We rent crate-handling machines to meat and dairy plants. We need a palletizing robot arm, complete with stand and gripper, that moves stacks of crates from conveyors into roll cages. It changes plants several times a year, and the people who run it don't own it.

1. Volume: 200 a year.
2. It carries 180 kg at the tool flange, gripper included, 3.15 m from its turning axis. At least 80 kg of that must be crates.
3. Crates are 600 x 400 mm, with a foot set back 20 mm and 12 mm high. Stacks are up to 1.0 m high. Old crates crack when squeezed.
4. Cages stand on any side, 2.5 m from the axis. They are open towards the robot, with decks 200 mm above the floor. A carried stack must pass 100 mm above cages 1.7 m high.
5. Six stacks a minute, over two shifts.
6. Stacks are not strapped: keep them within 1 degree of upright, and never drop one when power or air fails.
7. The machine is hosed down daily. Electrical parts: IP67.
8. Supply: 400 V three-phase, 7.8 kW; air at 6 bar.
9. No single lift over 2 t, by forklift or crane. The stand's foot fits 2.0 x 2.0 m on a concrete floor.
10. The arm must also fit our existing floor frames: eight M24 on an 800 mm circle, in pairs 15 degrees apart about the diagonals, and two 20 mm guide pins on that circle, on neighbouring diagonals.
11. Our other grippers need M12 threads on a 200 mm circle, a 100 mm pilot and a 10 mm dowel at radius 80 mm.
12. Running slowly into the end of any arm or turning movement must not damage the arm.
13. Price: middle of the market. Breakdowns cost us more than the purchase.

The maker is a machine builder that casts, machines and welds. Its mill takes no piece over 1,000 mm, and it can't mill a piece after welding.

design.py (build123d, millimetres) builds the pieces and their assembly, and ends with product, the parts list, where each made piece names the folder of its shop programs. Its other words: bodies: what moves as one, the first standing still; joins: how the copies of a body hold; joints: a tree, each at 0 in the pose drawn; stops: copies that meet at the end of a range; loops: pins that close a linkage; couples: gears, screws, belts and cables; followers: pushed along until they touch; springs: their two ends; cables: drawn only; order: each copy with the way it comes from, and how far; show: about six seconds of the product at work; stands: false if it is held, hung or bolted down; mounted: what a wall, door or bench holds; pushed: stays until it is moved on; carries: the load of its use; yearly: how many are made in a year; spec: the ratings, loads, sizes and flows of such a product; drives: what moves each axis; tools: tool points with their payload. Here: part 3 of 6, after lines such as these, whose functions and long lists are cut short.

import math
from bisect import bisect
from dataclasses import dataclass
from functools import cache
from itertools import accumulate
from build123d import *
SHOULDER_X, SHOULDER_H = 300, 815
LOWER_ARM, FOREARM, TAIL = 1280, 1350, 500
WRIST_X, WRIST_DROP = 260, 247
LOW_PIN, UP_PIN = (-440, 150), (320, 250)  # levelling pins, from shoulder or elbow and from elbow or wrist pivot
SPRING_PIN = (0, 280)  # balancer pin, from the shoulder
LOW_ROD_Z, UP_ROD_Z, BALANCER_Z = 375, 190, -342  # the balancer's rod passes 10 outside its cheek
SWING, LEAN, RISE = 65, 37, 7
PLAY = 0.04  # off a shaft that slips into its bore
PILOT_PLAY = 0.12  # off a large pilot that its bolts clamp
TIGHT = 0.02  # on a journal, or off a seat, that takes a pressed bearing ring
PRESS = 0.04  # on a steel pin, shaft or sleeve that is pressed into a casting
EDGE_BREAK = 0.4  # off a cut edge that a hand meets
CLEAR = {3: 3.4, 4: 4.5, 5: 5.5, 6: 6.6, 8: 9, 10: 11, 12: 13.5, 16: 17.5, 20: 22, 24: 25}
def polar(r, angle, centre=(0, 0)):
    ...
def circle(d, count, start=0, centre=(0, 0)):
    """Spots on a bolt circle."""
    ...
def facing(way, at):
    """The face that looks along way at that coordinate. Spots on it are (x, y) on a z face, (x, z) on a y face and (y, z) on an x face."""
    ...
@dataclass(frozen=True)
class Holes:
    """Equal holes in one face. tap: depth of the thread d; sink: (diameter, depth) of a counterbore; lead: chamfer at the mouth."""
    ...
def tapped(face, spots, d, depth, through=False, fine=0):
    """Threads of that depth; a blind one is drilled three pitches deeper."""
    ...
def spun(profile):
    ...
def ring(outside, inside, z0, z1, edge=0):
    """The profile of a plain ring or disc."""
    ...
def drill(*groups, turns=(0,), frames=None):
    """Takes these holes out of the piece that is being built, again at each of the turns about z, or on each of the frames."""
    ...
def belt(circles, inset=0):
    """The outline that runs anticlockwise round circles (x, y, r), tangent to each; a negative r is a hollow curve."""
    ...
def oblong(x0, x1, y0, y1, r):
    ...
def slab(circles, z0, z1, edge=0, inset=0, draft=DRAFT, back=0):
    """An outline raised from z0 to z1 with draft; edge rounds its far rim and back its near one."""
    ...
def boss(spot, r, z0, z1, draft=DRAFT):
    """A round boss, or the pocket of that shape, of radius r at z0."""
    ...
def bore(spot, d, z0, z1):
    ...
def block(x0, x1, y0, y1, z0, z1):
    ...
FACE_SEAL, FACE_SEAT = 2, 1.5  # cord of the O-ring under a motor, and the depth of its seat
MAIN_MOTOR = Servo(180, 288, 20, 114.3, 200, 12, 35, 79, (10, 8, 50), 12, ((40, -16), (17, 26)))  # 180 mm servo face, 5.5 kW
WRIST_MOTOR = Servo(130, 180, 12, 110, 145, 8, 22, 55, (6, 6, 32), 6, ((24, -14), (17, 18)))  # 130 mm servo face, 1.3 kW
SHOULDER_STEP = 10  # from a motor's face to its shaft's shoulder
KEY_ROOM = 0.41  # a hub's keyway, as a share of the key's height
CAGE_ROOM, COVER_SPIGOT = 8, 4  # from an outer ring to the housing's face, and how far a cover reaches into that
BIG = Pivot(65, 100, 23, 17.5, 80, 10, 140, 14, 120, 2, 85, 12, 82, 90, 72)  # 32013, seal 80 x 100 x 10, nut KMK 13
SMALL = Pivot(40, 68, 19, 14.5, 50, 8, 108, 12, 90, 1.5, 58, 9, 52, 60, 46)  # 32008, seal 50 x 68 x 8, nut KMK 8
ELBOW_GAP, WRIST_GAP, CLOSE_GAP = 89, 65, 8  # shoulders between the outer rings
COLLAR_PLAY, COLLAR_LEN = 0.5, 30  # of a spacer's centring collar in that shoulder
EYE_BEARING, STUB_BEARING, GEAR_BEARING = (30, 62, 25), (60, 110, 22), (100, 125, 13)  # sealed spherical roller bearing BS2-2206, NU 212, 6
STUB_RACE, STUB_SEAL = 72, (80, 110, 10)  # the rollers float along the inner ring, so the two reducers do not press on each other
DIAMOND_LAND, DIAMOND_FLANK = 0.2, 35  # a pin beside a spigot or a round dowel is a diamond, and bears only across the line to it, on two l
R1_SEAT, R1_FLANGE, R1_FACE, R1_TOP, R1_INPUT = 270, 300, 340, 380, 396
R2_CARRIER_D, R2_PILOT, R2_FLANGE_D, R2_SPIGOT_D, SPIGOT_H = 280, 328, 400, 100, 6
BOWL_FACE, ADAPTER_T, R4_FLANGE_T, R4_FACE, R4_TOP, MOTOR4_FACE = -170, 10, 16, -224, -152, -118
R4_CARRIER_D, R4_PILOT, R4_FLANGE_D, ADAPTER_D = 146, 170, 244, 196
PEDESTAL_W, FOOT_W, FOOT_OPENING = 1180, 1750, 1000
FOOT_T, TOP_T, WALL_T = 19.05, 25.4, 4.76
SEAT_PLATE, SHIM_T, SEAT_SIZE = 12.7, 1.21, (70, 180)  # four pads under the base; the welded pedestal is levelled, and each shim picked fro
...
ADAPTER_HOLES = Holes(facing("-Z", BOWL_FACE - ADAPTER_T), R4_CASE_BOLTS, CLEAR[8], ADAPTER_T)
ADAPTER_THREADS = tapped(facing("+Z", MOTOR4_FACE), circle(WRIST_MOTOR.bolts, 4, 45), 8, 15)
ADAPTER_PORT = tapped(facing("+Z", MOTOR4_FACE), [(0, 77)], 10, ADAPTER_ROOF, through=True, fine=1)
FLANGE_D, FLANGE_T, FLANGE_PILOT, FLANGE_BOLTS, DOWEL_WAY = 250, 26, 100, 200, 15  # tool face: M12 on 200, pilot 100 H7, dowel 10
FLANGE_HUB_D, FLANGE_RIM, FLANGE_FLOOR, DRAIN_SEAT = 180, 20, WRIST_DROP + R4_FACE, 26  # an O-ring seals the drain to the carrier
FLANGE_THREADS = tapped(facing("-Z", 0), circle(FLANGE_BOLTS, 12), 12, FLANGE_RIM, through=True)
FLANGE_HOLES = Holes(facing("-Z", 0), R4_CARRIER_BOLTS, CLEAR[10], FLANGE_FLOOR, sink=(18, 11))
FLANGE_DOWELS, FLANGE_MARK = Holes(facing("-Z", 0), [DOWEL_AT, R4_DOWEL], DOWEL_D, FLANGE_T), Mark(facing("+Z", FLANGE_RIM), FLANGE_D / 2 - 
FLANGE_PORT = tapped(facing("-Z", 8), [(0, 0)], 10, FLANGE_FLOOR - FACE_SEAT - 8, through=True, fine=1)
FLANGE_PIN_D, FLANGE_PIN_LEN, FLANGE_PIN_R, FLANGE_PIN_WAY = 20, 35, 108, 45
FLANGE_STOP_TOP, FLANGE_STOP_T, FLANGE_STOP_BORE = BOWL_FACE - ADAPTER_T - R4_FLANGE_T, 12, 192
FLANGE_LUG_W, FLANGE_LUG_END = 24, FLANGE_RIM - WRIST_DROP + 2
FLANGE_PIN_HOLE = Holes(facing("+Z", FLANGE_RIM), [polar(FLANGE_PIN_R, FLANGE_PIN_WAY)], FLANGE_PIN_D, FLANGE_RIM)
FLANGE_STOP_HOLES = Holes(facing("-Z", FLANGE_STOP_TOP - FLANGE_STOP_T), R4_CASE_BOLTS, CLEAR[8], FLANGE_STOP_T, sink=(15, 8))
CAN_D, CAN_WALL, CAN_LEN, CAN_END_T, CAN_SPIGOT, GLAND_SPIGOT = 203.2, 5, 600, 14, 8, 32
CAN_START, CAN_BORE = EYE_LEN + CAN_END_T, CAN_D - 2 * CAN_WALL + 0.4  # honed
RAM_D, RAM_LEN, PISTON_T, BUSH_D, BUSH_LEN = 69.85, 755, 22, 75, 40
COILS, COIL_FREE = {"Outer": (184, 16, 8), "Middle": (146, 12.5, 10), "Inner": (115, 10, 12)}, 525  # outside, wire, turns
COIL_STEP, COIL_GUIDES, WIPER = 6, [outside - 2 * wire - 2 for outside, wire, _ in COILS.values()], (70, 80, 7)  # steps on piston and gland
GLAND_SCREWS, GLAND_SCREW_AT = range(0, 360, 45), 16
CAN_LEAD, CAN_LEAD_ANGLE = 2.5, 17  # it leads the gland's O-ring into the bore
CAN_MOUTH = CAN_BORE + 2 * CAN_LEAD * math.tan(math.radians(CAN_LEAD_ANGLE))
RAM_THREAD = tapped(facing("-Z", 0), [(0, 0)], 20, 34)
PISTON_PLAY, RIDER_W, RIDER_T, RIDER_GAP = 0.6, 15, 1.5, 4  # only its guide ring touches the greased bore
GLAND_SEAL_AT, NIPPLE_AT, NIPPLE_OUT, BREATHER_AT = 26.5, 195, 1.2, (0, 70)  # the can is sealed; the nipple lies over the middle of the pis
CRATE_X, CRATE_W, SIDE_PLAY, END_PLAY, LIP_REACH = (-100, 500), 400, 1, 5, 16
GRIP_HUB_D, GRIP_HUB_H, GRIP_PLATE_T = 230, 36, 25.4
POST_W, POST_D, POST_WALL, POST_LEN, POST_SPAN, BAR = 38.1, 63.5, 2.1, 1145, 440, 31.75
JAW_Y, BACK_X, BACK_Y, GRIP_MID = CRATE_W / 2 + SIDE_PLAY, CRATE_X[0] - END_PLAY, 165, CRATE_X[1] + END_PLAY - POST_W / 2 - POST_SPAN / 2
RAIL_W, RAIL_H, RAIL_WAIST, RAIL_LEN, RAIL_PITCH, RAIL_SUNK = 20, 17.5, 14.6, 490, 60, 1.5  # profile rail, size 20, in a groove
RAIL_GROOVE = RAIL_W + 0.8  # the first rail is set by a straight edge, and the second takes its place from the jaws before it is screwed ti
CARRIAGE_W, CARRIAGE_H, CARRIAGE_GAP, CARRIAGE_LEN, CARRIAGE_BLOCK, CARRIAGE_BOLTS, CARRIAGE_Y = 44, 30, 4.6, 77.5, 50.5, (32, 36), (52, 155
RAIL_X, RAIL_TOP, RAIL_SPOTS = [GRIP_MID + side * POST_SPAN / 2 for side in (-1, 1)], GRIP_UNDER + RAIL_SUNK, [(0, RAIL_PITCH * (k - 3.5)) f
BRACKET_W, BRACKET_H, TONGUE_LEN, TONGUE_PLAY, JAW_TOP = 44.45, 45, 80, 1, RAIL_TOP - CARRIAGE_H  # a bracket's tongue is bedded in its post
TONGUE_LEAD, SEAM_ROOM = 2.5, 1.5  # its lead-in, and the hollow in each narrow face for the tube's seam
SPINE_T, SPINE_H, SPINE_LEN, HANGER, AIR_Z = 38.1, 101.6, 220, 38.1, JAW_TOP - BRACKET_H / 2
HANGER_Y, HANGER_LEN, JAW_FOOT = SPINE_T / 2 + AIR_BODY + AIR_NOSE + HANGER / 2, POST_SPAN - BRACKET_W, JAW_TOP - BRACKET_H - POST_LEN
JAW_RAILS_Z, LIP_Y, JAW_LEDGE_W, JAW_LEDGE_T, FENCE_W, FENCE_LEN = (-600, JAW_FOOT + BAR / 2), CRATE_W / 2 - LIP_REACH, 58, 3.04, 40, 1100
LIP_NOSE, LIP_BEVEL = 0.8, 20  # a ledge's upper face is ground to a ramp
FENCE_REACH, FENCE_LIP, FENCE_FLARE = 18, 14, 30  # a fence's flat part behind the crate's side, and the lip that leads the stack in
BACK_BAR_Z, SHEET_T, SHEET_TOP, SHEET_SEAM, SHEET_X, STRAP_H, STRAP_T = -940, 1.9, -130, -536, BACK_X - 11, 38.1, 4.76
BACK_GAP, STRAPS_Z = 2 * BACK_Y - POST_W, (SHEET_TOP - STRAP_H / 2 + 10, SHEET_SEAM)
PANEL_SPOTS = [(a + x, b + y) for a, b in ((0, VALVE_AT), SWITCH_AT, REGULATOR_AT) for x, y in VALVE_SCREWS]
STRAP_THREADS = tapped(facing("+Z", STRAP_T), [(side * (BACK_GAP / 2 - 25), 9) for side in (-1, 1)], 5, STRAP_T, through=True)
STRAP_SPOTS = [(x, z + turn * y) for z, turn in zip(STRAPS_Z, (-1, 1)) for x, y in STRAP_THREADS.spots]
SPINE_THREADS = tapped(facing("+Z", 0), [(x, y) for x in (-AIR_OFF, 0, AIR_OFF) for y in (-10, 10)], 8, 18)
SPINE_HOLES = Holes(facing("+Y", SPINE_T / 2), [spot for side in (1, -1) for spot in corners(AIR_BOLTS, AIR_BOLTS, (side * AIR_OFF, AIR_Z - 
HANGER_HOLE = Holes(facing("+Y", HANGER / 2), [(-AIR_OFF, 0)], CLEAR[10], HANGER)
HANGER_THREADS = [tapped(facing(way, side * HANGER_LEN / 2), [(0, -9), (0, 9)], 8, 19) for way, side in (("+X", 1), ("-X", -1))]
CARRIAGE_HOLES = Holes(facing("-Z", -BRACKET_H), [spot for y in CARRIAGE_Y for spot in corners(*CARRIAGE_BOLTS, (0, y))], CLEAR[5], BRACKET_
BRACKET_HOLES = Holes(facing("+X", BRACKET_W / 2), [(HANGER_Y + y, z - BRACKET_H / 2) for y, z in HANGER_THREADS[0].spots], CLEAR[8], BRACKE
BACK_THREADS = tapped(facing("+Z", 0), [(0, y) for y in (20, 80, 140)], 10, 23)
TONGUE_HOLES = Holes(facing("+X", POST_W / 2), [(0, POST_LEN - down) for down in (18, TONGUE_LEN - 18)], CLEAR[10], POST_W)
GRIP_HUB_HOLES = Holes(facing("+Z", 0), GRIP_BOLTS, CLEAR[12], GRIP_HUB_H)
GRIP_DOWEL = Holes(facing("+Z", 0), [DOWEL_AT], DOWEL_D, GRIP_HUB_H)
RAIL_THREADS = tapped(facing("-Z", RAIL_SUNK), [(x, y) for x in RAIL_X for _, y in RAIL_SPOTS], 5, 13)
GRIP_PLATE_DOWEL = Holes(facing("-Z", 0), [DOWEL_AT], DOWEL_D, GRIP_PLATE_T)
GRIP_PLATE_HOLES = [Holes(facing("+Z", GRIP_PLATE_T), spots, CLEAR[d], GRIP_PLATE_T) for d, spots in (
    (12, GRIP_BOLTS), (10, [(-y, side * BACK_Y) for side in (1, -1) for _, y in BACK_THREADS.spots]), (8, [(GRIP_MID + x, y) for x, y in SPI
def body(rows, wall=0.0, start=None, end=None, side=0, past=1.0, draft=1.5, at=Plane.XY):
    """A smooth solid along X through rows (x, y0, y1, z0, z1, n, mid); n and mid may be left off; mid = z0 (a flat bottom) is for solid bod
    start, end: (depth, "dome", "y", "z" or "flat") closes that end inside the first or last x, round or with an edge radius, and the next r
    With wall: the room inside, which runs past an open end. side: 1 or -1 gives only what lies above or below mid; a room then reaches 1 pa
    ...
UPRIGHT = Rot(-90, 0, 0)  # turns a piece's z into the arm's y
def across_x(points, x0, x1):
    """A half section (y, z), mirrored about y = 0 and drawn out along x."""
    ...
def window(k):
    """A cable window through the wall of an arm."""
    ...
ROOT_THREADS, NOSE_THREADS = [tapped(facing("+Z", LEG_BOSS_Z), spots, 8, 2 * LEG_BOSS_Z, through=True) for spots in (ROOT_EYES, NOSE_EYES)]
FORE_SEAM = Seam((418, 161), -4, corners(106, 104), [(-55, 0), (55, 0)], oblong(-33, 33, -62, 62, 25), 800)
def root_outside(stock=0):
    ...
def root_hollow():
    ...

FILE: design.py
def nose_outside(stock=0):
    with BuildPart() as nose:
        add(body(SEAM_ROWS + NOSE_ROWS, end=(58, "z", NOSE_FLAT)))
        add([boss((FOREARM, 0), SMALL.cover_d / 2 + 1, side * 25, side * (SMALL.half(WRIST_GAP) + stock)) for side in (1, -1)])
        add([boss(spot, FORE_PAD_R, -45, TIP_PAD_Z) for spot in TIP_PADS])
    return nose.part


def nose_hollow():
    with BuildPart() as hollow:
        add(body([*SEAM_ROWS, *NOSE_ROWS[:-3], (1312, -53, 70, -52, 52, 5, 0)], FORE_WALL, end=(25, "flat")))
        add(window(3))
    return hollow.part


def flared(outline, z):
    """A slot through both side walls, whose rims open out from that z."""
    out = -FLARE_H * math.tan(math.radians(FLARE))
    return Solid.make_loft([(Pos(0, 0, level) * belt(outline, inset)).outer_wire() for level, inset in ((-z - FLARE_H, out), (-z, 0), (z, 0), (z + FLARE_H, out))], ruled=True)


def make_forearm_root():
    outside, hollow = FORE_SEAM.first(root_outside(), root_hollow())
    with BuildPart() as root:
        add(outside)
        add(hollow, mode=Mode.SUBTRACT)
        drill(ELBOW_BORE, ELBOW_THREADS, *TAIL_HOLES, ROOT_THREADS, ROOT_DRAIN)
        drill(ELBOW_MOUTH)
        drill(FORE_SEAM.clearance, FORE_SEAM.driver_holes, FORE_SEAM.dowel_holes("+X"), frames=[FORE_SEAM.frame])
    return root.part


def make_forearm_nose():
    outside, hollow = FORE_SEAM.second(nose_outside(), nose_hollow())
    with BuildPart() as nose:
        add(outside)
        add([hollow, flared(NOSE_SLOT, NOSE_FLARE_Z)], mode=Mode.SUBTRACT)
        drill(*TIP_SEATS, *TIP_THREADS, NOSE_THREADS, TIP_PAD_THREADS, NOSE_DRAIN)
        drill(FORE_SEAM.threads, FORE_SEAM.dowel_holes("-X"), frames=[FORE_SEAM.frame])
    return nose.part


def elbow_plate_casting(stock=0):
    rear, front = LOW_ROD_Z - EYE_OFF, UP_ROD_Z + EYE_OFF
    with BuildPart() as plate:
        for side in (1, -1):
            add(slab(PLATE_SIDE, PLATE_Z, PLATE_Z + side * (PLATE_HALF - 7), edge=5))
            add(slab(PLATE_SIDE, PLATE_Z + side * PLATE_HALF, PLATE_Z + side * PLATE_WEB / 2, edge=4, inset=PLATE_RIM, draft=8), mode=Mode.SUBTRACT)
        for side in (1, -1):
            add(boss((0, 0), BIG.cover_d / 2 + 3, PLATE_Z, PLATE_Z + side * (BIG.half(CLOSE_GAP) + stock)))
        add(slab(PLATE_PAD, PLATE_Z, PLATE_Z + PLATE_WEB / 2 + PLATE_PAD_H, edge=2, draft=8))
        add([boss(LOW_PIN, PIN_BOSS_R, PLATE_Z, rear + stock), boss(LOW_PIN, PIN_BOSS_R, PLATE_Z, PLATE_Z - PLATE_HALF), boss(UP_PIN, PIN_BOSS_R, PLATE_Z, front - stock), boss(UP_PIN, PIN_BOSS_R, PLATE_Z, PLATE_Z + PLATE_HALF)])
        add([boss(LOW_PIN, PIN_POCKET / 2 + 1, PLATE_Z - PLATE_HALF, rear - PIN_BOSS_T - 3), boss(UP_PIN, PIN_POCKET / 2, PLATE_Z + PLATE_HALF, front + PIN_BOSS_T + 3)], mode=Mode.SUBTRACT)
        add(bore((0, 0), BIG.shoulder - 2 * stock, PLATE_Z - 40, PLATE_Z + 40), mode=Mode.SUBTRACT)
    return plate.part


def make_elbow_plate():
    with BuildPart() as plate:
        add(elbow_plate_casting())
        drill(*PLATE_SEATS, *PLATE_THREADS, *PLATE_PINS, *PLATE_EYES)
        drill(*PLATE_PIN_SEATS)
    return plate.part


def wrist_casting(stock=0):
    face = UP_ROD_Z - EYE_OFF
    with BuildPart() as wrist:
        add(slab(HORN_SIDE, SIDE_IN, SIDE_OUT, edge=12, back=5))
        add(slab(HORN_PANEL, SIDE_OUT, SIDE_OUT - PANEL_DEPTH, edge=3, draft=20), mode=Mode.SUBTRACT)
        add(slab(EAR_SIDE, -SIDE_IN, -SIDE_OUT, edge=12, back=5))
        add(UPRIGHT * bore((WRIST_X, 0), 2 * BOWL_R, BOWL_FACE - stock, BOWL_FACE + BOWL_H))
        for side in (1, -1):
            add(boss((0, 0), EAR_R, side * EAR_IN, side * EAR_OUT))
        add(boss(UP_PIN, PIN_BOSS_R - 2, SIDE_IN + 8, face + stock))
        add(boss(UP_PIN, PIN_POCKET / 2, SIDE_IN, face - PIN_BOSS_T - 3), mode=Mode.SUBTRACT)
        add(UPRIGHT * bore((WRIST_X, 0), ADAPTER_D - 2 * stock, BOWL_FACE - 10, BOWL_FACE + BOWL_H), mode=Mode.SUBTRACT)
        add([bore((0, 0), WRIST_LAND - 2 * stock, 0, EAR_OUT), bore((0, 0), SMALL.ear - 2 * stock, 0, -EAR_OUT)], mode=Mode.SUBTRACT)
    return wrist.part


def make_wrist_housing():
    with BuildPart() as wrist:
        add(wrist_casting())
        drill(*WRIST_HOLES, HORN_PIN, BOWL_BORE, BOWL_THREADS, JUNCTION_THREADS, HORN_EYES)
        drill(HORN_PIN_SEAT)
    return wrist.part


# ---------------------------------------------------------------- turned pieces: profiles are (diameter, z[, chamfer]), anticlockwise
def relief(d, pitch, z):
    """The run-out groove of a thread that begins at z."""
    return d - 1.5 * pitch, z, z + 4


def turned(profile, *holes, groove=None):
    with BuildPart() as part:
        add(spun(profile))
        if groove:
            add(spun(ring(groove[0] + 20, groove[0], *groove[1:])), mode=Mode.SUBTRACT)
        if holes:
            drill(*holes)
    return part.part


def teeth(count):
    """A spur gear's outline, with a tooth on +x."""
    pitch_r = MODULE * count / 2
    base_r, root_r, tip_r = pitch_r * math.cos(math.radians(20)), pitch_r - 1.25 * MODULE, pitch_r + MODULE

    def half(r):
        lean = math.acos(min(base_r / r, 1))
        return math.degrees((math.pi * MODULE / 2 - BACKLASH) / (2 * pitch_r) + math.tan(math.radians(20)) - math.radians(20) - math.tan(lean) + lean)

    radii, edges = [root_r + (tip_r - root_r) * k / 5 for k in range(6)], []
    for k in range(count):
        at = 360 * k / count
        edges += [Edge.make_spline([Vector(polar(r, at - half(r))) for r in radii]), Edge.make_three_point_arc(*[polar(tip_r, at + side * half(tip_r)) for side in (-1, 0, 1)]),
                  Edge.make_spline([Vector(polar(r, at + half(r))) for r in radii[::-1]]), Edge.make_three_point_arc(polar(root_r, at + half(root_r)), polar(root_r, at + 180 / count), polar(root_r, at + 360 / count - half(root_r)))]
    return Face(Wire(edges))


GEAR_TOP, GEAR_SEAT, TUBE_TOP, TUBE_MOUTH = R1_INPUT + GEAR_W, GEAR_BEARING[1] - TIGHT, SHOULDER_H + CEILING, SHOULDER_H + DECK_TOP + 4
GEAR_D, PINION_D = MODULE * (GEAR_TEETH + 2), MODULE * (PINION_TEETH + 2)

CENTRE_GEAR = [(GEAR_BEARING[1] - 7, R1_INPUT - GEAR_LIP), (GEAR_SPIGOT_D - PLAY, R1_INPUT - GEAR_LIP, 0.5), (GEAR_SPIGOT_D - PLAY, R1_INPUT), (GEAR_D, R1_INPUT), (GEAR_D, GEAR_TOP), (GEAR_SEAT, GEAR_TOP, 0.5),
               (GEAR_SEAT, GEAR_TOP - 2 * GEAR_BEARING[2]), (GEAR_BEARING[1] - 7, GEAR_TOP - 2 * GEAR_BEARING[2])]
PINION = [(MAIN_MOTOR.shaft, PINION_END), (PINION_D, PINION_END), (PINION_D, PINION_END + PINION_W), (PINION_HUB, PINION_END + PINION_W), (PINION_HUB, -SHOULDER_STEP, 1), (MAIN_MOTOR.shaft, -SHOULDER_STEP, 1)]
END_WASHER = ring(END_WASHER_D, CLEAR[12], 0, END_WASHER_T, 0.5)
CABLE_TUBE = [(TUBE_BORE, R1_SEAT - 8, 2), (TUBE_D - 0.01, R1_SEAT - 8, 2), (TUBE_D - 0.01, GEAR_TOP), (TUBE_D + 7, GEAR_TOP), (TUBE_D + 7, TUBE_TOP - TUBE_FLANGE_T), (TUBE_FLANGE_D, TUBE_TOP - TUBE_FLANGE_T, 1), (TUBE_FLANGE_D, TUBE_TOP - FACE_SEAT),
              (TUBE_RING, TUBE_TOP - FACE_SEAT), (TUBE_RING, TUBE_TOP), (TUBE_D - PILOT_PLAY, TUBE_TOP), (TUBE_D - PILOT_PLAY, TUBE_MOUTH, 1), (TUBE_BORE, TUBE_MOUTH, 2)]
# The stub is solid: it shuts its bearing's grease room off from the arm's hollow, which drains by the driver's holes
CRANK_STUB = [(0, -SPIGOT_H), (STUB_PILOT - PLAY, -SPIGOT_H, 1), (STUB_PILOT - PLAY, 0), (STUB_FLANGE_D, 0, 1), (STUB_FLANGE_D, STUB_FLANGE_T, 1), (STUB_SEAL[0], STUB_FLANGE_T), (STUB_SEAL[0], STUB_STEP - 2, 1),
              (STUB_RACE - 3, STUB_STEP - 2), (STUB_RACE - 3, STUB_STEP), (STUB_BEARING[0] + TIGHT, STUB_STEP), (STUB_BEARING[0] + TIGHT, STUB_STEP + STUB_BEARING[2], 1), (0, STUB_STEP + STUB_BEARING[2])]


def cover_profile(p):
    """It carries the lip seal, and stays clear of outer ring and cage. Its face is bedded in flange sealant."""
    lip, floor = p.outside - 3, p.cover_t - p.seal_w
    return [(lip, -COVER_SPIGOT), (p.outside - PILOT_PLAY, -COVER_SPIGOT, 0.3), (p.outside - PILOT_PLAY, 0), (p.cover_d, 0, 0.5), (p.cover_d, p.cover_t, 2), (p.outside, p.cover_t, 0.5), (p.outside, floor), (lip, floor)]


def cover_holes(p):
    return Holes(facing("+Z", p.cover_t), circle(p.bolts, 4, 45), CLEAR[6], p.cover_t, sink=(11, 6.5))


def spacer_profile(p, gap):
    """Between the inner rings; it is ground to the measured pair, 0.03 short. Until the shaft comes, its collar lies in the housing's shoulder and keeps it within the shaft's lead-in."""
    collar, reach = p.shoulder - 2 * COLLAR_PLAY, min(gap / 2 - 1.5, COLLAR_LEN / 2)
    return [(p.bore + 0.1, -gap / 2, 0.3), (p.spacer, -gap / 2, 0.3), (p.spacer, -reach), (collar, -reach, 0.3), (collar, reach, 0.3), (p.spacer, reach), (p.spacer, gap / 2, 0.3), (p.bore + 0.1, gap / 2, 0.3)]


def sleeve_profile(p, start, ear_in, ear_out, end):
    """From the inner ring through the seal; its band is pressed into the fork's second ear."""
    land, band, inside = p.land - PLAY, p.ear + PRESS, p.bore + TIGHT
    beyond = [(band, ear_out, 0.5), (land, ear_out), (land, end, 1)] if end > ear_out + 2 else [(band, end, 0.5)]
    return [(inside, start, 0.5), (land, start, 1), (land, ear_in), (band, ear_in, 0.8), *beyond, (inside, end, 0.5)]


def shaft_profile(p, head_d, head_z, head_t, land, ear, gap, end, pilot=0):
    """A pivot shaft about the link's middle plane: head at -z, the land that is pressed into the first ear, the seal's land, the journals, and the nut's thread up to end."""
    shoulder, top = -gap / 2 - p.width, -head_z - head_t
    socket = [(0, top + SPIGOT_H + 1), (pilot, top + SPIGOT_H + 1), (pilot, top, 0.5)] if pilot else [(0, top)]
    return [*socket, (head_d, top, 1), (head_d, -head_z, 0.5), (land + PRESS, -head_z), (land + PRESS, -ear, 0.8), (p.land - PLAY, -ear), (p.land - PLAY, shoulder, 1), (p.bore, shoulder), (p.bore, end, 1.5), (0, end)]


NUT_Z = {"link": FORK_OUT + 2, "wrist": EAR_OUT + 1, "elbow": PLATE_Z + CLOSE_GAP / 2 + BIG.width}
LINK_SHAFT = shaft_profile(SMALL, HEAD_D, FORK_OUT - HEAD_T, HEAD_T, SMALL.ear, FORK_IN, CLOSE_GAP, NUT_Z["link"] + SMALL.nut_t + 3)
WRIST_SHAFT = shaft_profile(SMALL, HEAD_D, EAR_OUT - HEAD_T, HEAD_T, WRIST_LAND, EAR_IN, WRIST_GAP, NUT_Z["wrist"] + SMALL.nut_t + 3)
ELBOW_SHAFT = shaft_profile(BIG, ELBOW_HEAD_D, LEG_BOSS_Z, ELBOW_HEAD_T, BIG.ear, LEG_IN, ELBOW_GAP, NUT_Z["elbow"] + BIG.nut_t + 3, POST_PILOT)
RELIEFS = {name: relief(p.bore, p.pitch, NUT_Z[name] - 4) for name, p in (("link", SMALL), ("wrist", SMALL), ("elbow", BIG))}
LINK_HEAD_HOLES, WRIST_HEAD_HOLES = [Holes(facing("-Z", -z), circle(HEAD_BOLTS, 4, 45), CLEAR[6], HEAD_T, sink=(12, 4)) for z in (FORK_OUT, EAR_OUT)]
ELBOW_HEAD_HOLES = Holes(facing("-Z", -LEG_BOSS_Z - ELBOW_HEAD_T), ELBOW_BOLTS, CLEAR[10], ELBOW_HEAD_T)
LINK_SLEEVE = sleeve_profile(SMALL, CLOSE_GAP / 2 + SMALL.width, FORK_IN, FORK_OUT, NUT_Z["link"])
WRIST_SLEEVE = sleeve_profile(SMALL, WRIST_GAP / 2 + SMALL.width, EAR_IN, EAR_OUT, NUT_Z["wrist"])
ELBOW_SLEEVE = sleeve_profile(BIG, ELBOW_GAP / 2 + BIG.width, LEG_IN, LEG_BOSS_Z, PLATE_Z - CLOSE_GAP / 2 - BIG.width)
PLATE_CAP = [(BIG.outside - 3, -COVER_SPIGOT), (BIG.outside - PILOT_PLAY, -COVER_SPIGOT, 0.3), (BIG.outside - PILOT_PLAY, 0), (BIG.cover_d, 0, 0.5), (BIG.cover_d, BIG.cover_t, 2), (BIG.outside + 6, BIG.cover_t), (BIG.outside - 8, 24), (0, 24), (0, 16), (BIG.outside - 12, 16), (BIG.outside - 3, 10)]

PIN_STEP, PIN_TIP = EYE_OFF - EYE_BEARING[2] / 2, EYE_OFF + EYE_BEARING[2] / 2 - 0.5
PIN_JOURNAL = [(PIN_FLANGE_D, 0, 0.5), (PIN_FLANGE_D, PIN_FLANGE_T, 0.5), (PIN_COLLAR, PIN_FLANGE_T), (PIN_COLLAR, PIN_STEP, 0.5), (EYE_BEARING[0] - 0.01, PIN_STEP), (EYE_BEARING[0] - 0.01, PIN_TIP, 1)]
ROD_PIN = [(0, 1 - PIN_BOSS_T), (EYE_BEARING[0] + PRESS, 1 - PIN_BOSS_T, 1), (EYE_BEARING[0] + PRESS, 0), *PIN_JOURNAL, (0, PIN_TIP)]
BOSS_WASHER = ring(BOSS_WASHER_D, CLEAR[12], 0, BOSS_WASHER_T, 0.5)
STOP_PIN, STOP_HOLE = ring(STOP_D, 0, -STOP_LEN, STOP_HEAD), Holes(facing("+X", STOP_D / 2), [(0, 0)], 16.5, STOP_D)  # it bends in a crash, and is then replaced
PIN_THREADS = [tapped(facing(way, z), [(0, 0)], 12, 26) for way, z in (("+Z", PIN_TIP), ("-Z", 1 - PIN_BOSS_T))]
POST_FOOT = BALANCER_Z + EYE_OFF + LEG_BOSS_Z + ELBOW_HEAD_T
BALANCER_POST = [(0, POST_FOOT - SPIGOT_H), (POST_PILOT - PLAY, POST_FOOT - SPIGOT_H, 1), (POST_PILOT - PLAY, POST_FOOT), (ELBOW_HEAD_D, POST_FOOT, 0.5), (ELBOW_HEAD_D, POST_FOOT + ELBOW_HEAD_T, 1), (84, POST_FOOT + ELBOW_HEAD_T), (THRUST_WASHER[0], 0), *PIN_JOURNAL, (0, PIN_TIP)]
POST_HOLES = Holes(facing("-Z", POST_FOOT), ELBOW_BOLTS, CLEAR[10], ELBOW_HEAD_T)
CAP_SPIGOT = (EYE_T - EYE_BEARING[2]) / 2
ROD_CAP = [(EYE_LIP_D + 2, -CAP_SPIGOT), (EYE_BEARING[1] - PLAY, -CAP_SPIGOT, 0.5), (EYE_BEARING[1] - PLAY, 0), (CAP_D, 0, 0.5), (CAP_D, CAP_T, 1.5), (0, CAP_T), (0, CAP_T - 3), (EYE_LIP_D + 2, CAP_T - 3)]

ADAPTER = [(R4_PILOT, BOWL_FACE - ADAPTER_T, 1), (R4_FLANGE_D, BOWL_FACE - ADAPTER_T, 0.5), (R4_FLANGE_D, BOWL_FACE, 0.5), (ADAPTER_D - PILOT_PLAY, BOWL_FACE), (ADAPTER_D - PILOT_PLAY, MOTOR4_FACE, 1.5), (WRIST_MOTOR.seal_seat[0], MOTOR4_FACE),
           (WRIST_MOTOR.seal_seat[0], MOTOR4_FACE - FACE_SEAT), (WRIST_MOTOR.pilot, MOTOR4_FACE - FACE_SEAT, 0.5), (WRIST_MOTOR.pilot, MOTOR4_FACE - ADAPTER_ROOF), (R4_PILOT, MOTOR4_FACE - ADAPTER_ROOF)]
TOOL_FLANGE = [(0, 8), (FLANGE_PILOT, 8), (FLANGE_PILOT, 0, 0.5), (FLANGE_D, 0, 1), (FLANGE_D, FLANGE_RIM, 2), (FLANGE_HUB_D, FLANGE_RIM), (FLANGE_HUB_D, FLANGE_T, 0.5), (R4_CARRIER_D, FLANGE_T, 0.5), (R4_CARRIER_D, FLANGE_FLOOR),
               (DRAIN_SEAT, FLANGE_FLOOR), (DRAIN_SEAT, FLANGE_FLOOR - FACE_SEAT), (0, FLANGE_FLOOR - FACE_SEAT)]
GRIP_HUB = [(70, -GRIP_HUB_H, 1), (GRIP_HUB_D, -GRIP_HUB_H, 1), (GRIP_HUB_D, 0, 2), (FLANGE_PILOT - PLAY, 0), (FLANGE_PILOT - PLAY, 5, 1), (70, 5, 1)]

CAN_END = CAN_START + CAN_LEN
CAN_HEAD = [(0, EYE_LEN - EYE_SOCKET + 1), (ROD_D - 0.15, EYE_LEN - EYE_SOCKET + 1, 1), (ROD_D - 0.15, EYE_LEN), (CAN_D, EYE_LEN, 4), (CAN_D, CAN_START), (CAN_BORE - 0.4, CAN_START), (CAN_BORE - 0.4, CAN_START + CAN_SPIGOT, 1), (0, CAN_START + CAN_SPIGOT)]
PISTON_FACE, BUSH_END = 3, 2
GUIDES = [corner for k, d in enumerate(COIL_GUIDES) for corner in ((d, k * COIL_STEP), (d, (k + 1) * COIL_STEP, 1))]
GLAND = [(BUSH_D, -GLAND_SPIGOT - 3 * COIL_STEP, 1), *[(d, -GLAND_SPIGOT - z, *edge) for d, z, *edge in GUIDES[::-1]], (CAN_BORE - 0.4, -GLAND_SPIGOT, 1), (CAN_BORE - 0.4, 0), (CAN_D, 0), (CAN_D, CAN_END_T, 3),
         (WIPER[1], CAN_END_T, 0.5), (WIPER[1], CAN_END_T - WIPER[2]), (RAM_D + 2, CAN_END_T - WIPER[2]), (RAM_D + 2, BUSH_END), (BUSH_D, BUSH_END)]
PISTON = [(CLEAR[20], -PISTON_T), (CAN_BORE - 2 * PISTON_PLAY, -PISTON_T, 1), (CAN_BORE - 2 * PISTON_PLAY, PISTON_FACE, 1), *[(d, PISTON_FACE + z, *edge) for d, z, *edge in GUIDES], (RAM_D + 0.2, PISTON_FACE + 3 * COIL_STEP, 0.5), (RAM_D + 0.2, 0), (CLEAR[20], 0)]
RIDER_AT = (PISTON_FACE - PISTON_T) / 2
RIDER_GROOVE = CAN_BORE - 2 * RIDER_T - 0.1, RIDER_AT - RIDER_W / 2 - 0.1, RIDER_AT + RIDER_W / 2 + 0.1
GLAND_GROOVE = CAN_BORE - 2 * GROOVE_H, -GLAND_SEAL_AT - 2, -GLAND_SEAL_AT + 2
PISTON_VENTS = Holes(facing("-Z", -PISTON_T), circle((RAM_D + COIL_GUIDES[-1]) / 2, 6), 8, PISTON_T + PISTON_FACE + 3 * COIL_STEP)  # the air goes from one side of it to the other
BREATHER_THREAD = tapped(facing("-Z", EYE_LEN), [BREATHER_AT], 12, CAN_END_T + CAN_SPIGOT, through=True, fine=1.5)
NIPPLE_THREAD = tapped(facing("+X", CAN_D / 2), [(0, NIPPLE_AT)], 6, CAN_WALL + 1, through=True)
GLAND_THREAD = tapped(facing("+X", (CAN_BORE - 0.4) / 2), [(0, -GLAND_SCREW_AT)], 10, 18)
CAN_HOLE = Holes(facing("+X", CAN_D / 2), [(0, CAN_LEN - GLAND_SCREW_AT)], CLEAR[10], CAN_WALL + 2)


def make_centre_gear():
    with BuildPart() as gear:
        add(spun(CENTRE_GEAR))
        extrude(teeth(GEAR_TEETH), GEAR_TOP + 1, dir=(0, 0, 1), mode=Mode.INTERSECT)
        drill(GEAR_HOLES)
    return gear.part


def keyway(m):
    return block(0, m.shaft / 2 + KEY_ROOM * m.key[1], -m.key[0] / 2, m.key[0] / 2, -m.reach - 5, 0)


def make_pinion():
    with BuildPart() as pinion:
        add(spun(PINION))
        extrude(teeth(PINION_TEETH), PINION_END - 1, dir=(0, 0, 1), mode=Mode.INTERSECT)
        add(keyway(MAIN_MOTOR), mode=Mode.SUBTRACT)
    return pinion.part


def make_pinion_washer():
    return turned(END_WASHER)


def make_cable_tube():
    return turned(CABLE_TUBE, TUBE_THREADS)


def make_crank_stub():
    return turned(CRANK_STUB, STUB_HOLES)


def make_elbow_seal_cover():
    return turned(cover_profile(BIG), cover_holes(BIG))


def make_pivot_seal_cover():
    return turned(cover_profile(SMALL), cover_holes(SMALL))


def make_elbow_spacer():
    return turned(spacer_profile(BIG, ELBOW_GAP))


def make_wrist_spacer():
    return turned(spacer_profile(SMALL, WRIST_GAP))


def make_plate_spacer():
    return turned(spacer_profile(BIG, CLOSE_GAP))


def make_link_spacer():
    return turned(spacer_profile(SMALL, CLOSE_GAP))


def make_elbow_shaft():
    return turned(ELBOW_SHAFT, ELBOW_HEAD_HOLES, groove=RELIEFS["elbow"])


def make_wrist_shaft():
    return turned(WRIST_SHAFT, WRIST_HEAD_HOLES, groove=RELIEFS["wrist"])


def make_link_shaft():
    return turned(LINK_SHAFT, LINK_HEAD_HOLES, groove=RELIEFS["link"])


def make_elbow_sleeve():
    return turned(ELBOW_SLEEVE)


def make_wrist_sleeve():
    return turned(WRIST_SLEEVE)


def make_link_sleeve():
    return turned(LINK_SLEEVE)


def make_plate_cap():
    return turned(PLATE_CAP, cover_holes(BIG))


def make_rod_pin():
    return turned(ROD_PIN, *PIN_THREADS)


def make_boss_washer():
    return turned(BOSS_WASHER)


def make_stop_pin():
    return turned(STOP_PIN, STOP_HOLE)


def make_balancer_post():
    return turned(BALANCER_POST, POST_HOLES, PIN_THREADS[0])


def make_rod_cap():
    return turned(ROD_CAP, CAP_HOLES)


def make_wrist_adapter():
    return turned(ADAPTER, ADAPTER_HOLES, ADAPTER_THREADS, ADAPTER_PORT)


def make_tool_flange():
    with BuildPart() as flange:
        add(spun(TOOL_FLANGE))
        drill(FLANGE_THREADS, FLANGE_HOLES, FLANGE_DOWELS, FLANGE_PORT, FLANGE_PIN_HOLE)
        add(FLANGE_MARK.notch(), mode=Mode.SUBTRACT)
    return flange.part


def make_flange_stop():
    """A ring with a lug that hangs from it; a gap leaves the case's zero mark in sight."""
    top, low = FLANGE_STOP_TOP, FLANGE_STOP_TOP - FLANGE_STOP_T
    with BuildPart() as stop:
        add([block(-FLANGE_D, FLANGE_D, -FLANGE_D, FLANGE_D, low, top + 5), Rot(0, 0, 180 + FLANGE_PIN_WAY) * block(0, FLANGE_D / 2 + 5, -FLANGE_LUG_W / 2, FLANGE_LUG_W / 2, FLANGE_LUG_END - 5, top)])
        add(spun(ring(FLANGE_D, FLANGE_STOP_BORE, FLANGE_LUG_END, top, 0.5)), mode=Mode.INTERSECT)
        add(block(-12, 12, FLANGE_STOP_BORE / 2 - 10, FLANGE_D, low - 1, top + 1), mode=Mode.SUBTRACT)
        drill(FLANGE_STOP_HOLES)
    return stop.part


def make_gripper_hub():
    return turned(GRIP_HUB, GRIP_HUB_HOLES, GRIP_DOWEL)


def make_balancer_head():
    return turned(CAN_HEAD, BREATHER_THREAD)


def make_balancer_piston():
    return turned(PISTON, PISTON_VENTS, groove=RIDER_GROOVE)


def make_balancer_gland():
    with BuildPart() as gland:
        add(turned(GLAND, groove=GLAND_GROOVE))
        drill(GLAND_THREAD, turns=GLAND_SCREWS)
    return gland.part


# ---------------------------------------------------------------- milled pieces
def eye_casting(r, length, neck, off, half, hole, stock=0, spigot=0):
    """A pear-shaped eye, parted in its middle plane; both faces and the welding end are machined."""
    plan = [(0, 0, r), (length + spigot - 2, off + 5 - neck / 2, 5), (length + spigot - 2, off + neck / 2 - 5, 5)]
    with BuildPart() as eye:
        add([slab(plan, 0, side * (half + stock)) for side in (1, -1)])
        if stock:
            add([boss((0, 0), hole / 2 - 2, side * (half + stock), 0) for side in (1, -1)], mode=Mode.SUBTRACT)
        else:
            split(bisect_by=Plane.YZ.offset(length), keep=Keep.BOTTOM)
    return eye.part


ROD_EYE, LINK_EYE = (EYE_R, EYE_LEN, EYE_NECK, 0, EYE_T / 2, EYE_LIP_D), (LINK_R, LINK_NECK, LINK_W + 6, LINK_OFF, SMALL.half(CLOSE_GAP), SMALL.shoulder)
LINK_PLUG = oblong(LINK_OFF - LINK_SPIGOT[0] / 2, LINK_OFF + LINK_SPIGOT[0] / 2, -LINK_SPIGOT[1] / 2, LINK_SPIGOT[1] / 2, LINK_SPIGOT[2])


def make_rod_eye():
    with BuildPart() as eye:
        add(eye_casting(*ROD_EYE))
        Hole(EYE_LIP_D / 2)
        drill(EYE_SEAT, EYE_THREADS, EYE_MOUTH)
        drill(EYE_VENT)
    return eye.part


def make_link_eye():
    with BuildPart() as eye:
        add(eye_casting(*LINK_EYE, spigot=LINK_SPIGOT_LEN))
        add(Plane.YZ * slab(LINK_PLUG, LINK_NECK, LINK_NECK + LINK_SPIGOT_LEN, draft=0))
        drill(*LINK_SEATS, *LINK_THREADS)
    return eye.part


def make_gripper_spine():
    with BuildPart() as spine:
        Box(SPINE_LEN, SPINE_T, SPINE_H, align=(Align.CENTER, Align.CENTER, Align.MAX))
        drill(SPINE_THREADS, SPINE_HOLES)
    return spine.part


def make_jaw_hanger():
    with BuildPart() as hanger:
        Box(HANGER_LEN, HANGER, HANGER)
        drill(HANGER_HOLE, *HANGER_THREADS)
    return hanger.part


def tongue(inner):
    """The outline that enters a post whose inner face lies at that y."""
    wall, hollow = POST_WALL + TONGUE_PLAY / 2, 12
    near, far = inner + wall, inner + POST_D - wall
    a, b, c, d = oblong(wall - POST_W / 2, POST_W / 2 - wall, near, far, 4)
    return [b, c, (0, near + SEAM_ROOM - hollow, -hollow), d, a, (0, far - SEAM_ROOM + hollow, -hollow)]


def tongue_holes(inner):
    return Holes(TONGUE_HOLES.face, [(inner + POST_D / 2, z - POST_LEN - BRACKET_H) for _, z in TONGUE_HOLES.spots], TONGUE_HOLES.d, POST_W)


def bracket(start, inner, *holes):
    """An arm along y under z = 0, with a tongue down from its end."""
    with BuildPart() as part:
        add(block(-BRACKET_W / 2, BRACKET_W / 2, start, inner + POST_D, -BRACKET_H, 0))
        tip = -BRACKET_H - TONGUE_LEN
        add([slab(tongue(inner), -BRACKET_H, tip + TONGUE_LEAD, draft=0), slab(tongue(inner), tip + TONGUE_LEAD, tip, draft=45)])
        drill(tongue_holes(inner), *holes)
    return part.part


def make_jaw_bracket():
    return bracket(CARRIAGE_Y[0] - CARRIAGE_BLOCK / 2 - 3, JAW_Y, CARRIAGE_HOLES, BRACKET_HOLES)


def make_back_bracket():
    return bracket(0, -BACK_X, BACK_THREADS)


# ---------------------------------------------------------------- sawn pieces, along z from 0
ROD_START, LINK_START = EYE_LEN - EYE_SOCKET + JIG_SLIDE, LINK_NECK + JIG_SLIDE
LOW_ROD_LEN, UP_ROD_LEN, LINK_LEN = LOWER_ARM - 2 * ROD_START, FOREARM - 2 * ROD_START, LOWER_ARM - 2 * LINK_START
JAW_RAIL_LEN, LINK_CORNER, POST_CORNER = POST_SPAN - POST_W, 8, 5


def round_tube(d, wall, length):
    with BuildPart() as tube:
        with BuildSketch():
            Circle(d / 2)
            if wall:
                Circle(d / 2 - wall, mode=Mode.SUBTRACT)
        extrude(amount=length)
    return tube.part


def box_tube(w, h, wall, r, length):
    with BuildPart() as tube:
        with BuildSketch():
            RectangleRounded(w, h, r)
            RectangleRounded(w - 2 * wall, h - 2 * wall, r - wall, mode=Mode.SUBTRACT)
        extrude(amount=length)
    return tube.part


def make_lower_rod():
    return round_tube(ROD_D, ROD_WALL, LOW_ROD_LEN)


def make_upper_rod():
    return round_tube(ROD_D, ROD_WALL, UP_ROD_LEN)


def make_rear_link():
    with BuildPart() as link:
        add(box_tube(LINK_W, LINK_T, LINK_WALL, LINK_CORNER, LINK_LEN))
        drill(LINK_VENT)
    return link.part


def make_balancer_tube():
    with BuildPart() as can:
        add(spun([(CAN_BORE, 0), (CAN_D, 0), (CAN_D, CAN_LEN), (CAN_MOUTH, CAN_LEN), (CAN_BORE, CAN_LEN - CAN_LEAD)]))
        drill(CAN_HOLE, turns=GLAND_SCREWS)
        drill(NIPPLE_THREAD)
    return can.part


def make_balancer_rod():
    with BuildPart() as ram:
        add(round_tube(RAM_D, 0, RAM_LEN))
        drill(RAM_THREAD)
    return ram.part


def make_gripper_post():
    with BuildPart() as post:
        add(box_tube(POST_W, POST_D, POST_WALL, POST_CORNER, POST_LEN))
        drill(TONGUE_HOLES)
    return post.part


def make_jaw_rail():
    return box_tube(BAR, BAR, POST_WALL, POST_CORNER, JAW_RAIL_LEN)


def make_back_bar():
    return box_tube(BAR, BAR, POST_WALL, POST_CORNER, BACK_GAP)


# ---------------------------------------------------------------- cut plate and sheet, on z = 0
def plate(outline, thickness, *cutouts, holes=()):
    """cutouts are outlines, or (diameter, spots) for round holes."""
    with BuildPart() as part:
        with BuildSketch():
            add(belt(outline))
            for cutout in cutouts:
                if isinstance(cutout, tuple):
                    with Locations(*cutout[1]):
                        Circle(cutout[0] / 2, mode=Mode.SUBTRACT)
                else:
                    add(belt(cutout), mode=Mode.SUBTRACT)
        extrude(amount=thickness)
        if holes:
            drill(*holes)
    return part.part


def eased(flat):
    """A plate with the rim of its upper face broken."""
    with BuildPart() as part:
        add(flat)
        chamfer(part.faces().sort_by(Axis.Z)[-1].outer_wire().edges(), EDGE_BREAK)
    return part.part


HALF_W = PEDESTAL_W / 2
FOOT_PLATE = oblong(-FOOT_W / 2, FOOT_W / 2, -FOOT_W / 2, FOOT_W / 2, 15), FOOT_T, oblong(-FOOT_OPENING / 2, FOOT_OPENING / 2, -FOOT_OPENING / 2, FOOT_OPENING / 2, 60), (ANCHOR_HOLE, ANCHORS)
TOP_PLATE = oblong(-HALF_W, HALF_W, -HALF_W, HALF_W, 3), TOP_T
PEDESTAL_WALL = oblong(-HALF_W, HALF_W - WALL_T, 0, WALL_H, 1), WALL_T
SKIRT = oblong(-HALF_W, HALF_W + WALL_T, -SKIRT_H, 0, 2), WALL_T, (CLEAR[5], SKIRT_SCREWS)
RIB_END, RIB_FLOOR = HALF_W - WALL_T, -0.5
RIB_SLOTS = [corner for x in (RIB_AT, -RIB_AT) for corner in ((x + RIB_SLOT / 2 + 2, RIB_H / 2 - 2, 2), (x + RIB_SLOT / 2 - 1, RIB_FLOOR, -1), (x - RIB_SLOT / 2 + 1, RIB_FLOOR, -1), (x - RIB_SLOT / 2 - 2, RIB_H / 2 - 2, 2))]
RIB_CORNERS = oblong(-RIB_END, RIB_END, -RIB_H / 2, RIB_H / 2, 10)
RIB = [*RIB_CORNERS[1:], RIB_CORNERS[0], *RIB_SLOTS], RIB_T
BOX_LID = oblong(LID_X0, LID_X1, 5 - BOX_W / 2, BOX_W / 2 - 5, 8), LID_T, (CLEAR[6], LID_SCREWS), (LID_PLUG_D, [LID_PLUG])
PANEL = oblong(-PANEL_W / 2, PANEL_W / 2, -PANEL_H / 2, PANEL_H / 2, 6), PANEL_T, oblong(SOCKET_AT[0] - POWER_WAY[0] / 2, SOCKET_AT[0] + POWER_WAY[0] / 2, -POWER_WAY[1] / 2, POWER_WAY[1] / 2, 3), (CLEAR[6], [(y, z - PANEL_Z) for y, z in PANEL_SCREWS])

SEAT_PAD = oblong(-SEAT_SIZE[0] / 2, SEAT_SIZE[0] / 2, -SEAT_SIZE[1] / 2, SEAT_SIZE[1] / 2, 15), SEAT_PLATE, (26, SEAT_BOLTS)
SEAT_SHIM = SEAT_PAD[0], SHIM_T, (CLEAR[24], SEAT_BOLTS), (GUIDE_D + 1, SEAT_GUIDE.spots)
GRIP_CORNERS = [(RAIL_X[1] + 7, RAIL_LEN / 2 - 20), (RAIL_X[0] - 13, RAIL_LEN / 2 - 20), (BACK_X - POST_D + 14, BACK_Y + 5)]
GRIPPER_PLATE = [(x, side * y, 20) for side in (1, -1) for x, y in GRIP_CORNERS[::side]], GRIP_PLATE_T, *[oblong(125, 445, *sorted((side * 52, side * 195)), 30) for side in (1, -1)], (40, [(0, 0)])
VALVE_PANEL = oblong(1 - BACK_GAP / 2, BACK_GAP / 2 - 1, SHEET_SEAM + 1, SHEET_TOP, 4), SHEET_T, (CLEAR[5], STRAP_SPOTS), (CLEAR[4], PANEL_SPOTS)
BACK_SHEET = oblong(-BACK_GAP / 2, BACK_GAP / 2, BACK_BAR_Z, SHEET_SEAM - 1, 2), SHEET_T
BACK_STRAP = oblong(-BACK_GAP / 2, BACK_GAP / 2, -STRAP_H / 2, STRAP_H / 2, 1), STRAP_T
JAW_LEDGE = oblong(CRATE_X[0] + END_PLAY - GRIP_MID, POST_SPAN / 2 + POST_W / 2, -JAW_LEDGE_W / 2, JAW_LEDGE_W / 2, 4), JAW_LEDGE_T


def make_foot_plate():
    return eased(plate(*FOOT_PLATE))


def make_top_plate():
    return plate(*TOP_PLATE, holes=[TOP_THREADS, TOP_GUIDES])


def make_pedestal_wall():
    """Its outer edge at -x makes the pedestal's corner; the other three lie in seams."""
    with BuildPart() as wall:
        add(plate(*PEDESTAL_WALL, holes=[WALL_THREADS]))
        add(Pos(-HALF_W, 0, WALL_T) * Rot(0, 45, 0) * Box(EDGE_BREAK * math.sqrt(2), 2 * WALL_H, EDGE_BREAK * math.sqrt(2), mode=Mode.PRIVATE), mode=Mode.SUBTRACT)
    return wall.part


def make_pedestal_skirt():
    return eased(plate(*SKIRT))


def make_pedestal_rib():
    return plate(*RIB)


def make_box_lid():
    return eased(plate(*BOX_LID))


def make_connector_panel():
    return eased(plate(*PANEL, holes=[POWER_THREADS, SIGNAL_THREAD, AIR_THREAD, BUTTON_THREADS]))


def make_seat_pad():
    return plate(*SEAT_PAD, holes=[SEAT_GUIDE])


def make_seat_shim():
    return plate(*SEAT_SHIM)


def make_gripper_plate():
    with BuildPart() as part:
        add(plate(*GRIPPER_PLATE))
        chamfer([edge for face in part.faces().filter_by(Plane.XY) for edge in face.edges() if not edge.is_closed], EDGE_BREAK)
        add([block(x - RAIL_GROOVE / 2, x + RAIL_GROOVE / 2, -RAIL_LEN, RAIL_LEN, 0, RAIL_SUNK) for x in RAIL_X], mode=Mode.SUBTRACT)
        drill(*GRIP_PLATE_HOLES, GRIP_PLATE_DOWEL, RAIL_THREADS)
    return part.part


def make_valve_panel():
    return plate(*VALVE_PANEL)


def make_back_sheet():
    return plate(*BACK_SHEET)


def make_back_strap():
    return plate(*BACK_STRAP, holes=[STRAP_THREADS])


def make_jaw_ledge():
    """Both long edges have the ramp, so that it serves either jaw."""
    run, edge = (JAW_LEDGE_T - LIP_NOSE) / math.tan(math.radians(LIP_BEVEL)), JAW_LEDGE_W / 2
    with BuildPart() as ledge:
        add(plate(*JAW_LEDGE))
        chamfer(ledge.faces().sort_by(Axis.Z)[0].edges(), EDGE_BREAK)
        add(across_x([(edge, 0), (edge, LIP_NOSE), (edge - run, JAW_LEDGE_T)], -POST_SPAN, POST_SPAN), mode=Mode.INTERSECT)
    return ledge.part


def make_jaw_fence():
    """Flat on z = 0 from x = 0; its lip rises toward -x, bent at a radius of one thickness."""
    centre, turn = (0, 2 * SHEET_T), 270 - FENCE_FLARE
    with BuildPart() as fence:
        with BuildSketch(Plane.XZ):
            with BuildLine():
                heel, crook = polar(2 * SHEET_T, turn, centre), polar(SHEET_T, turn, centre)
                Polyline((0, 0), (FENCE_W, 0), (FENCE_W, SHEET_T), (0, SHEET_T))
                RadiusArc((0, SHEET_T), crook, SHEET_T)
                Polyline(crook, polar(FENCE_LIP, turn - 90, crook), polar(FENCE_LIP, turn - 90, heel), heel)
                RadiusArc(heel, (0, 0), -2 * SHEET_T)
            make_face()
        extrude(amount=FENCE_LEN / 2, both=True)
        long = fence.edges().filter_by(Axis.Y).sort_by(Axis.X)
        chamfer(long[:2] + long[-2:], EDGE_BREAK)
    return fence.part


def make_encoder_board():
    return plate(oblong(-BOARD_W / 2, BOARD_W / 2, -BOARD_H / 2, BOARD_H / 2, BOARD_CORNER), BOARD_T, (BOARD_HOLE, BOARD_SCREWS))


SPRING_SPAN = math.dist(polar(LOWER_ARM, 90 - LEAN), SPRING_PIN)
RAM_START = SPRING_SPAN - EYE_LEN - RAM_LEN
# Each spring's foot, fitted length and free length
COIL_FITS = {name: (RAM_START + PISTON_FACE + k * COIL_STEP, CAN_END - GLAND_SPIGOT - RAM_START - PISTON_FACE - 2 * k * COIL_STEP, COIL_FREE - 2 * k * COIL_STEP) for k, name in enumerate(COILS)}


def make_outer_spring():
    return round_tube(*COILS["Outer"][:2], COIL_FITS["Outer"][1])


def make_middle_spring():
    return round_tube(*COILS["Middle"][:2], COIL_FITS["Middle"][1])


def make_inner_spring():
    return round_tube(*COILS["Inner"][:2], COIL_FITS["Inner"][1])


# ---------------------------------------------------------------- bought parts
CAP_HEADS = {4: (7, 3), 5: (8.5, 4), 6: (10, 5), 8: (13, 6), 10: (16, 8), 12: (18, 10), 16: (24, 14), 20: (30, 17), 24: (36, 19)}
BUTTON_HEADS = {4: (7.6, 2.2, 2.5), 5: (9.5, 2.75, 3), 6: (10.5, 3.3, 4)}
SHAFT_STEP, SOCKET_H, HOOD_H, HOOD_EAR = 5, 14, 92, 10
PLUG_LEN, PLUG_PITCH = {17: 52, 24: 52, 40: 80}, {17: 1, 24: 1.5, 40: 1.5}


def hexagon(flats, z0, z1):
    with BuildPart() as part:
        with BuildSketch(Plane.XY.offset(z0)):
            RegularPolygon(flats / 2, 6, major_radius=False)
        extrude(amount=z1 - z0)
    return part.part


def shank(d, length):
    return [(0, -length), (d, -length, 0.6), (d, 0)]


@cache
def cap_screw(d, length):
    head, key = CAP_HEADS[d]
    with BuildPart() as screw:
        add(spun([*shank(d, length), (head, 0), (head, d, d / 10), (0, d)]))
        add(hexagon(key, 0.45 * d, d), mode=Mode.SUBTRACT)
    return screw.part


@cache
def button_screw(d, length):
    head, high, key = BUTTON_HEADS[d]
    with BuildPart() as screw:
        add(spun([*shank(d, length), (head, 0), (head, 0.15 * high), (0.85 * head, 0.6 * high), (1.25 * key, high), (0, high)]))
        add(hexagon(key, 0.35 * high, high), mode=Mode.SUBTRACT)
    return screw.part


def make_anchor_bolt():
    # It goes on 170 into the concrete, which is left out of its shape and its mass
    with BuildPart() as bolt:
        add(spun([*shank(20, FOOT_T), (0, 0)]))
        add(hexagon(30, 0, 12.5))
    return bolt.part


def dowel(d, length):
    return spun(ring(d, 0, 0, length, d / 10))


def diamond_pin(d, length, out):
    """Its shank stands on z = 0, and is a force fit, so that it cannot turn. The head, out long, hangs below and is relieved along x, which points at the round fit beside it."""
    r, land = d / 2, DIAMOND_LAND * d / 2
    ridge = land + r * math.tan(math.radians(DIAMOND_FLANK))
    with BuildPart() as pin:
        with BuildSketch():
            Polygon((ridge, 0), (land, r), (-land, r), (-ridge, 0), (-land, -r), (land, -r), align=None)
        extrude(amount=-out)
        add(spun([(0, -out), (d - PLAY, -out, d / 10), (d - PLAY, 0), (0, 0)]), mode=Mode.INTERSECT)
        add(spun([(0, 0), (d + PRESS, 0), (d + PRESS, length - out, d / 10), (0, length - out)]))
    return pin.part


def make_stop_axle():
    """Its thread looks along -z; a flat lets the air out of the blind hole."""
    with BuildPart() as axle:
        add(dowel(AXLE_D, AXLE_LEN))
        add(block(-AXLE_D, AXLE_D, AXLE_D / 2 - 0.3, AXLE_D, 0, AXLE_LEN), mode=Mode.SUBTRACT)
        drill(AXLE_THREAD)
    return axle.part


def buffer(d, high, screw, stud):
    """On its foot, stud toward -z."""
    return spun([*shank(screw, stud), (d, 0), (d, high, 0.5), (0, high)])


def make_grease_plug():
    with BuildPart() as plug:
        add(spun([*shank(10, 8), (14, 0), (14, 3), (0, 3)]))
        add(hexagon(5, -2, 3), mode=Mode.SUBTRACT)
    return plug.part


def make_large_washer_washer():
    with BuildPart() as washer:
        Cylinder(LARGE_WASHER_D / 2, LARGE_WASHER_T, align=(Align.CENTER, Align.CENTER, Align.MIN))
        fillet(washer.edges().filter_by(GeomType.CIRCLE).sort_by(Axis.Z)[-1], 0.2 * LARGE_WASHER_T)  # the punch rolls one edge over
        Hole(LARGE_WASHER_HOLE / 2)
    return washer.part
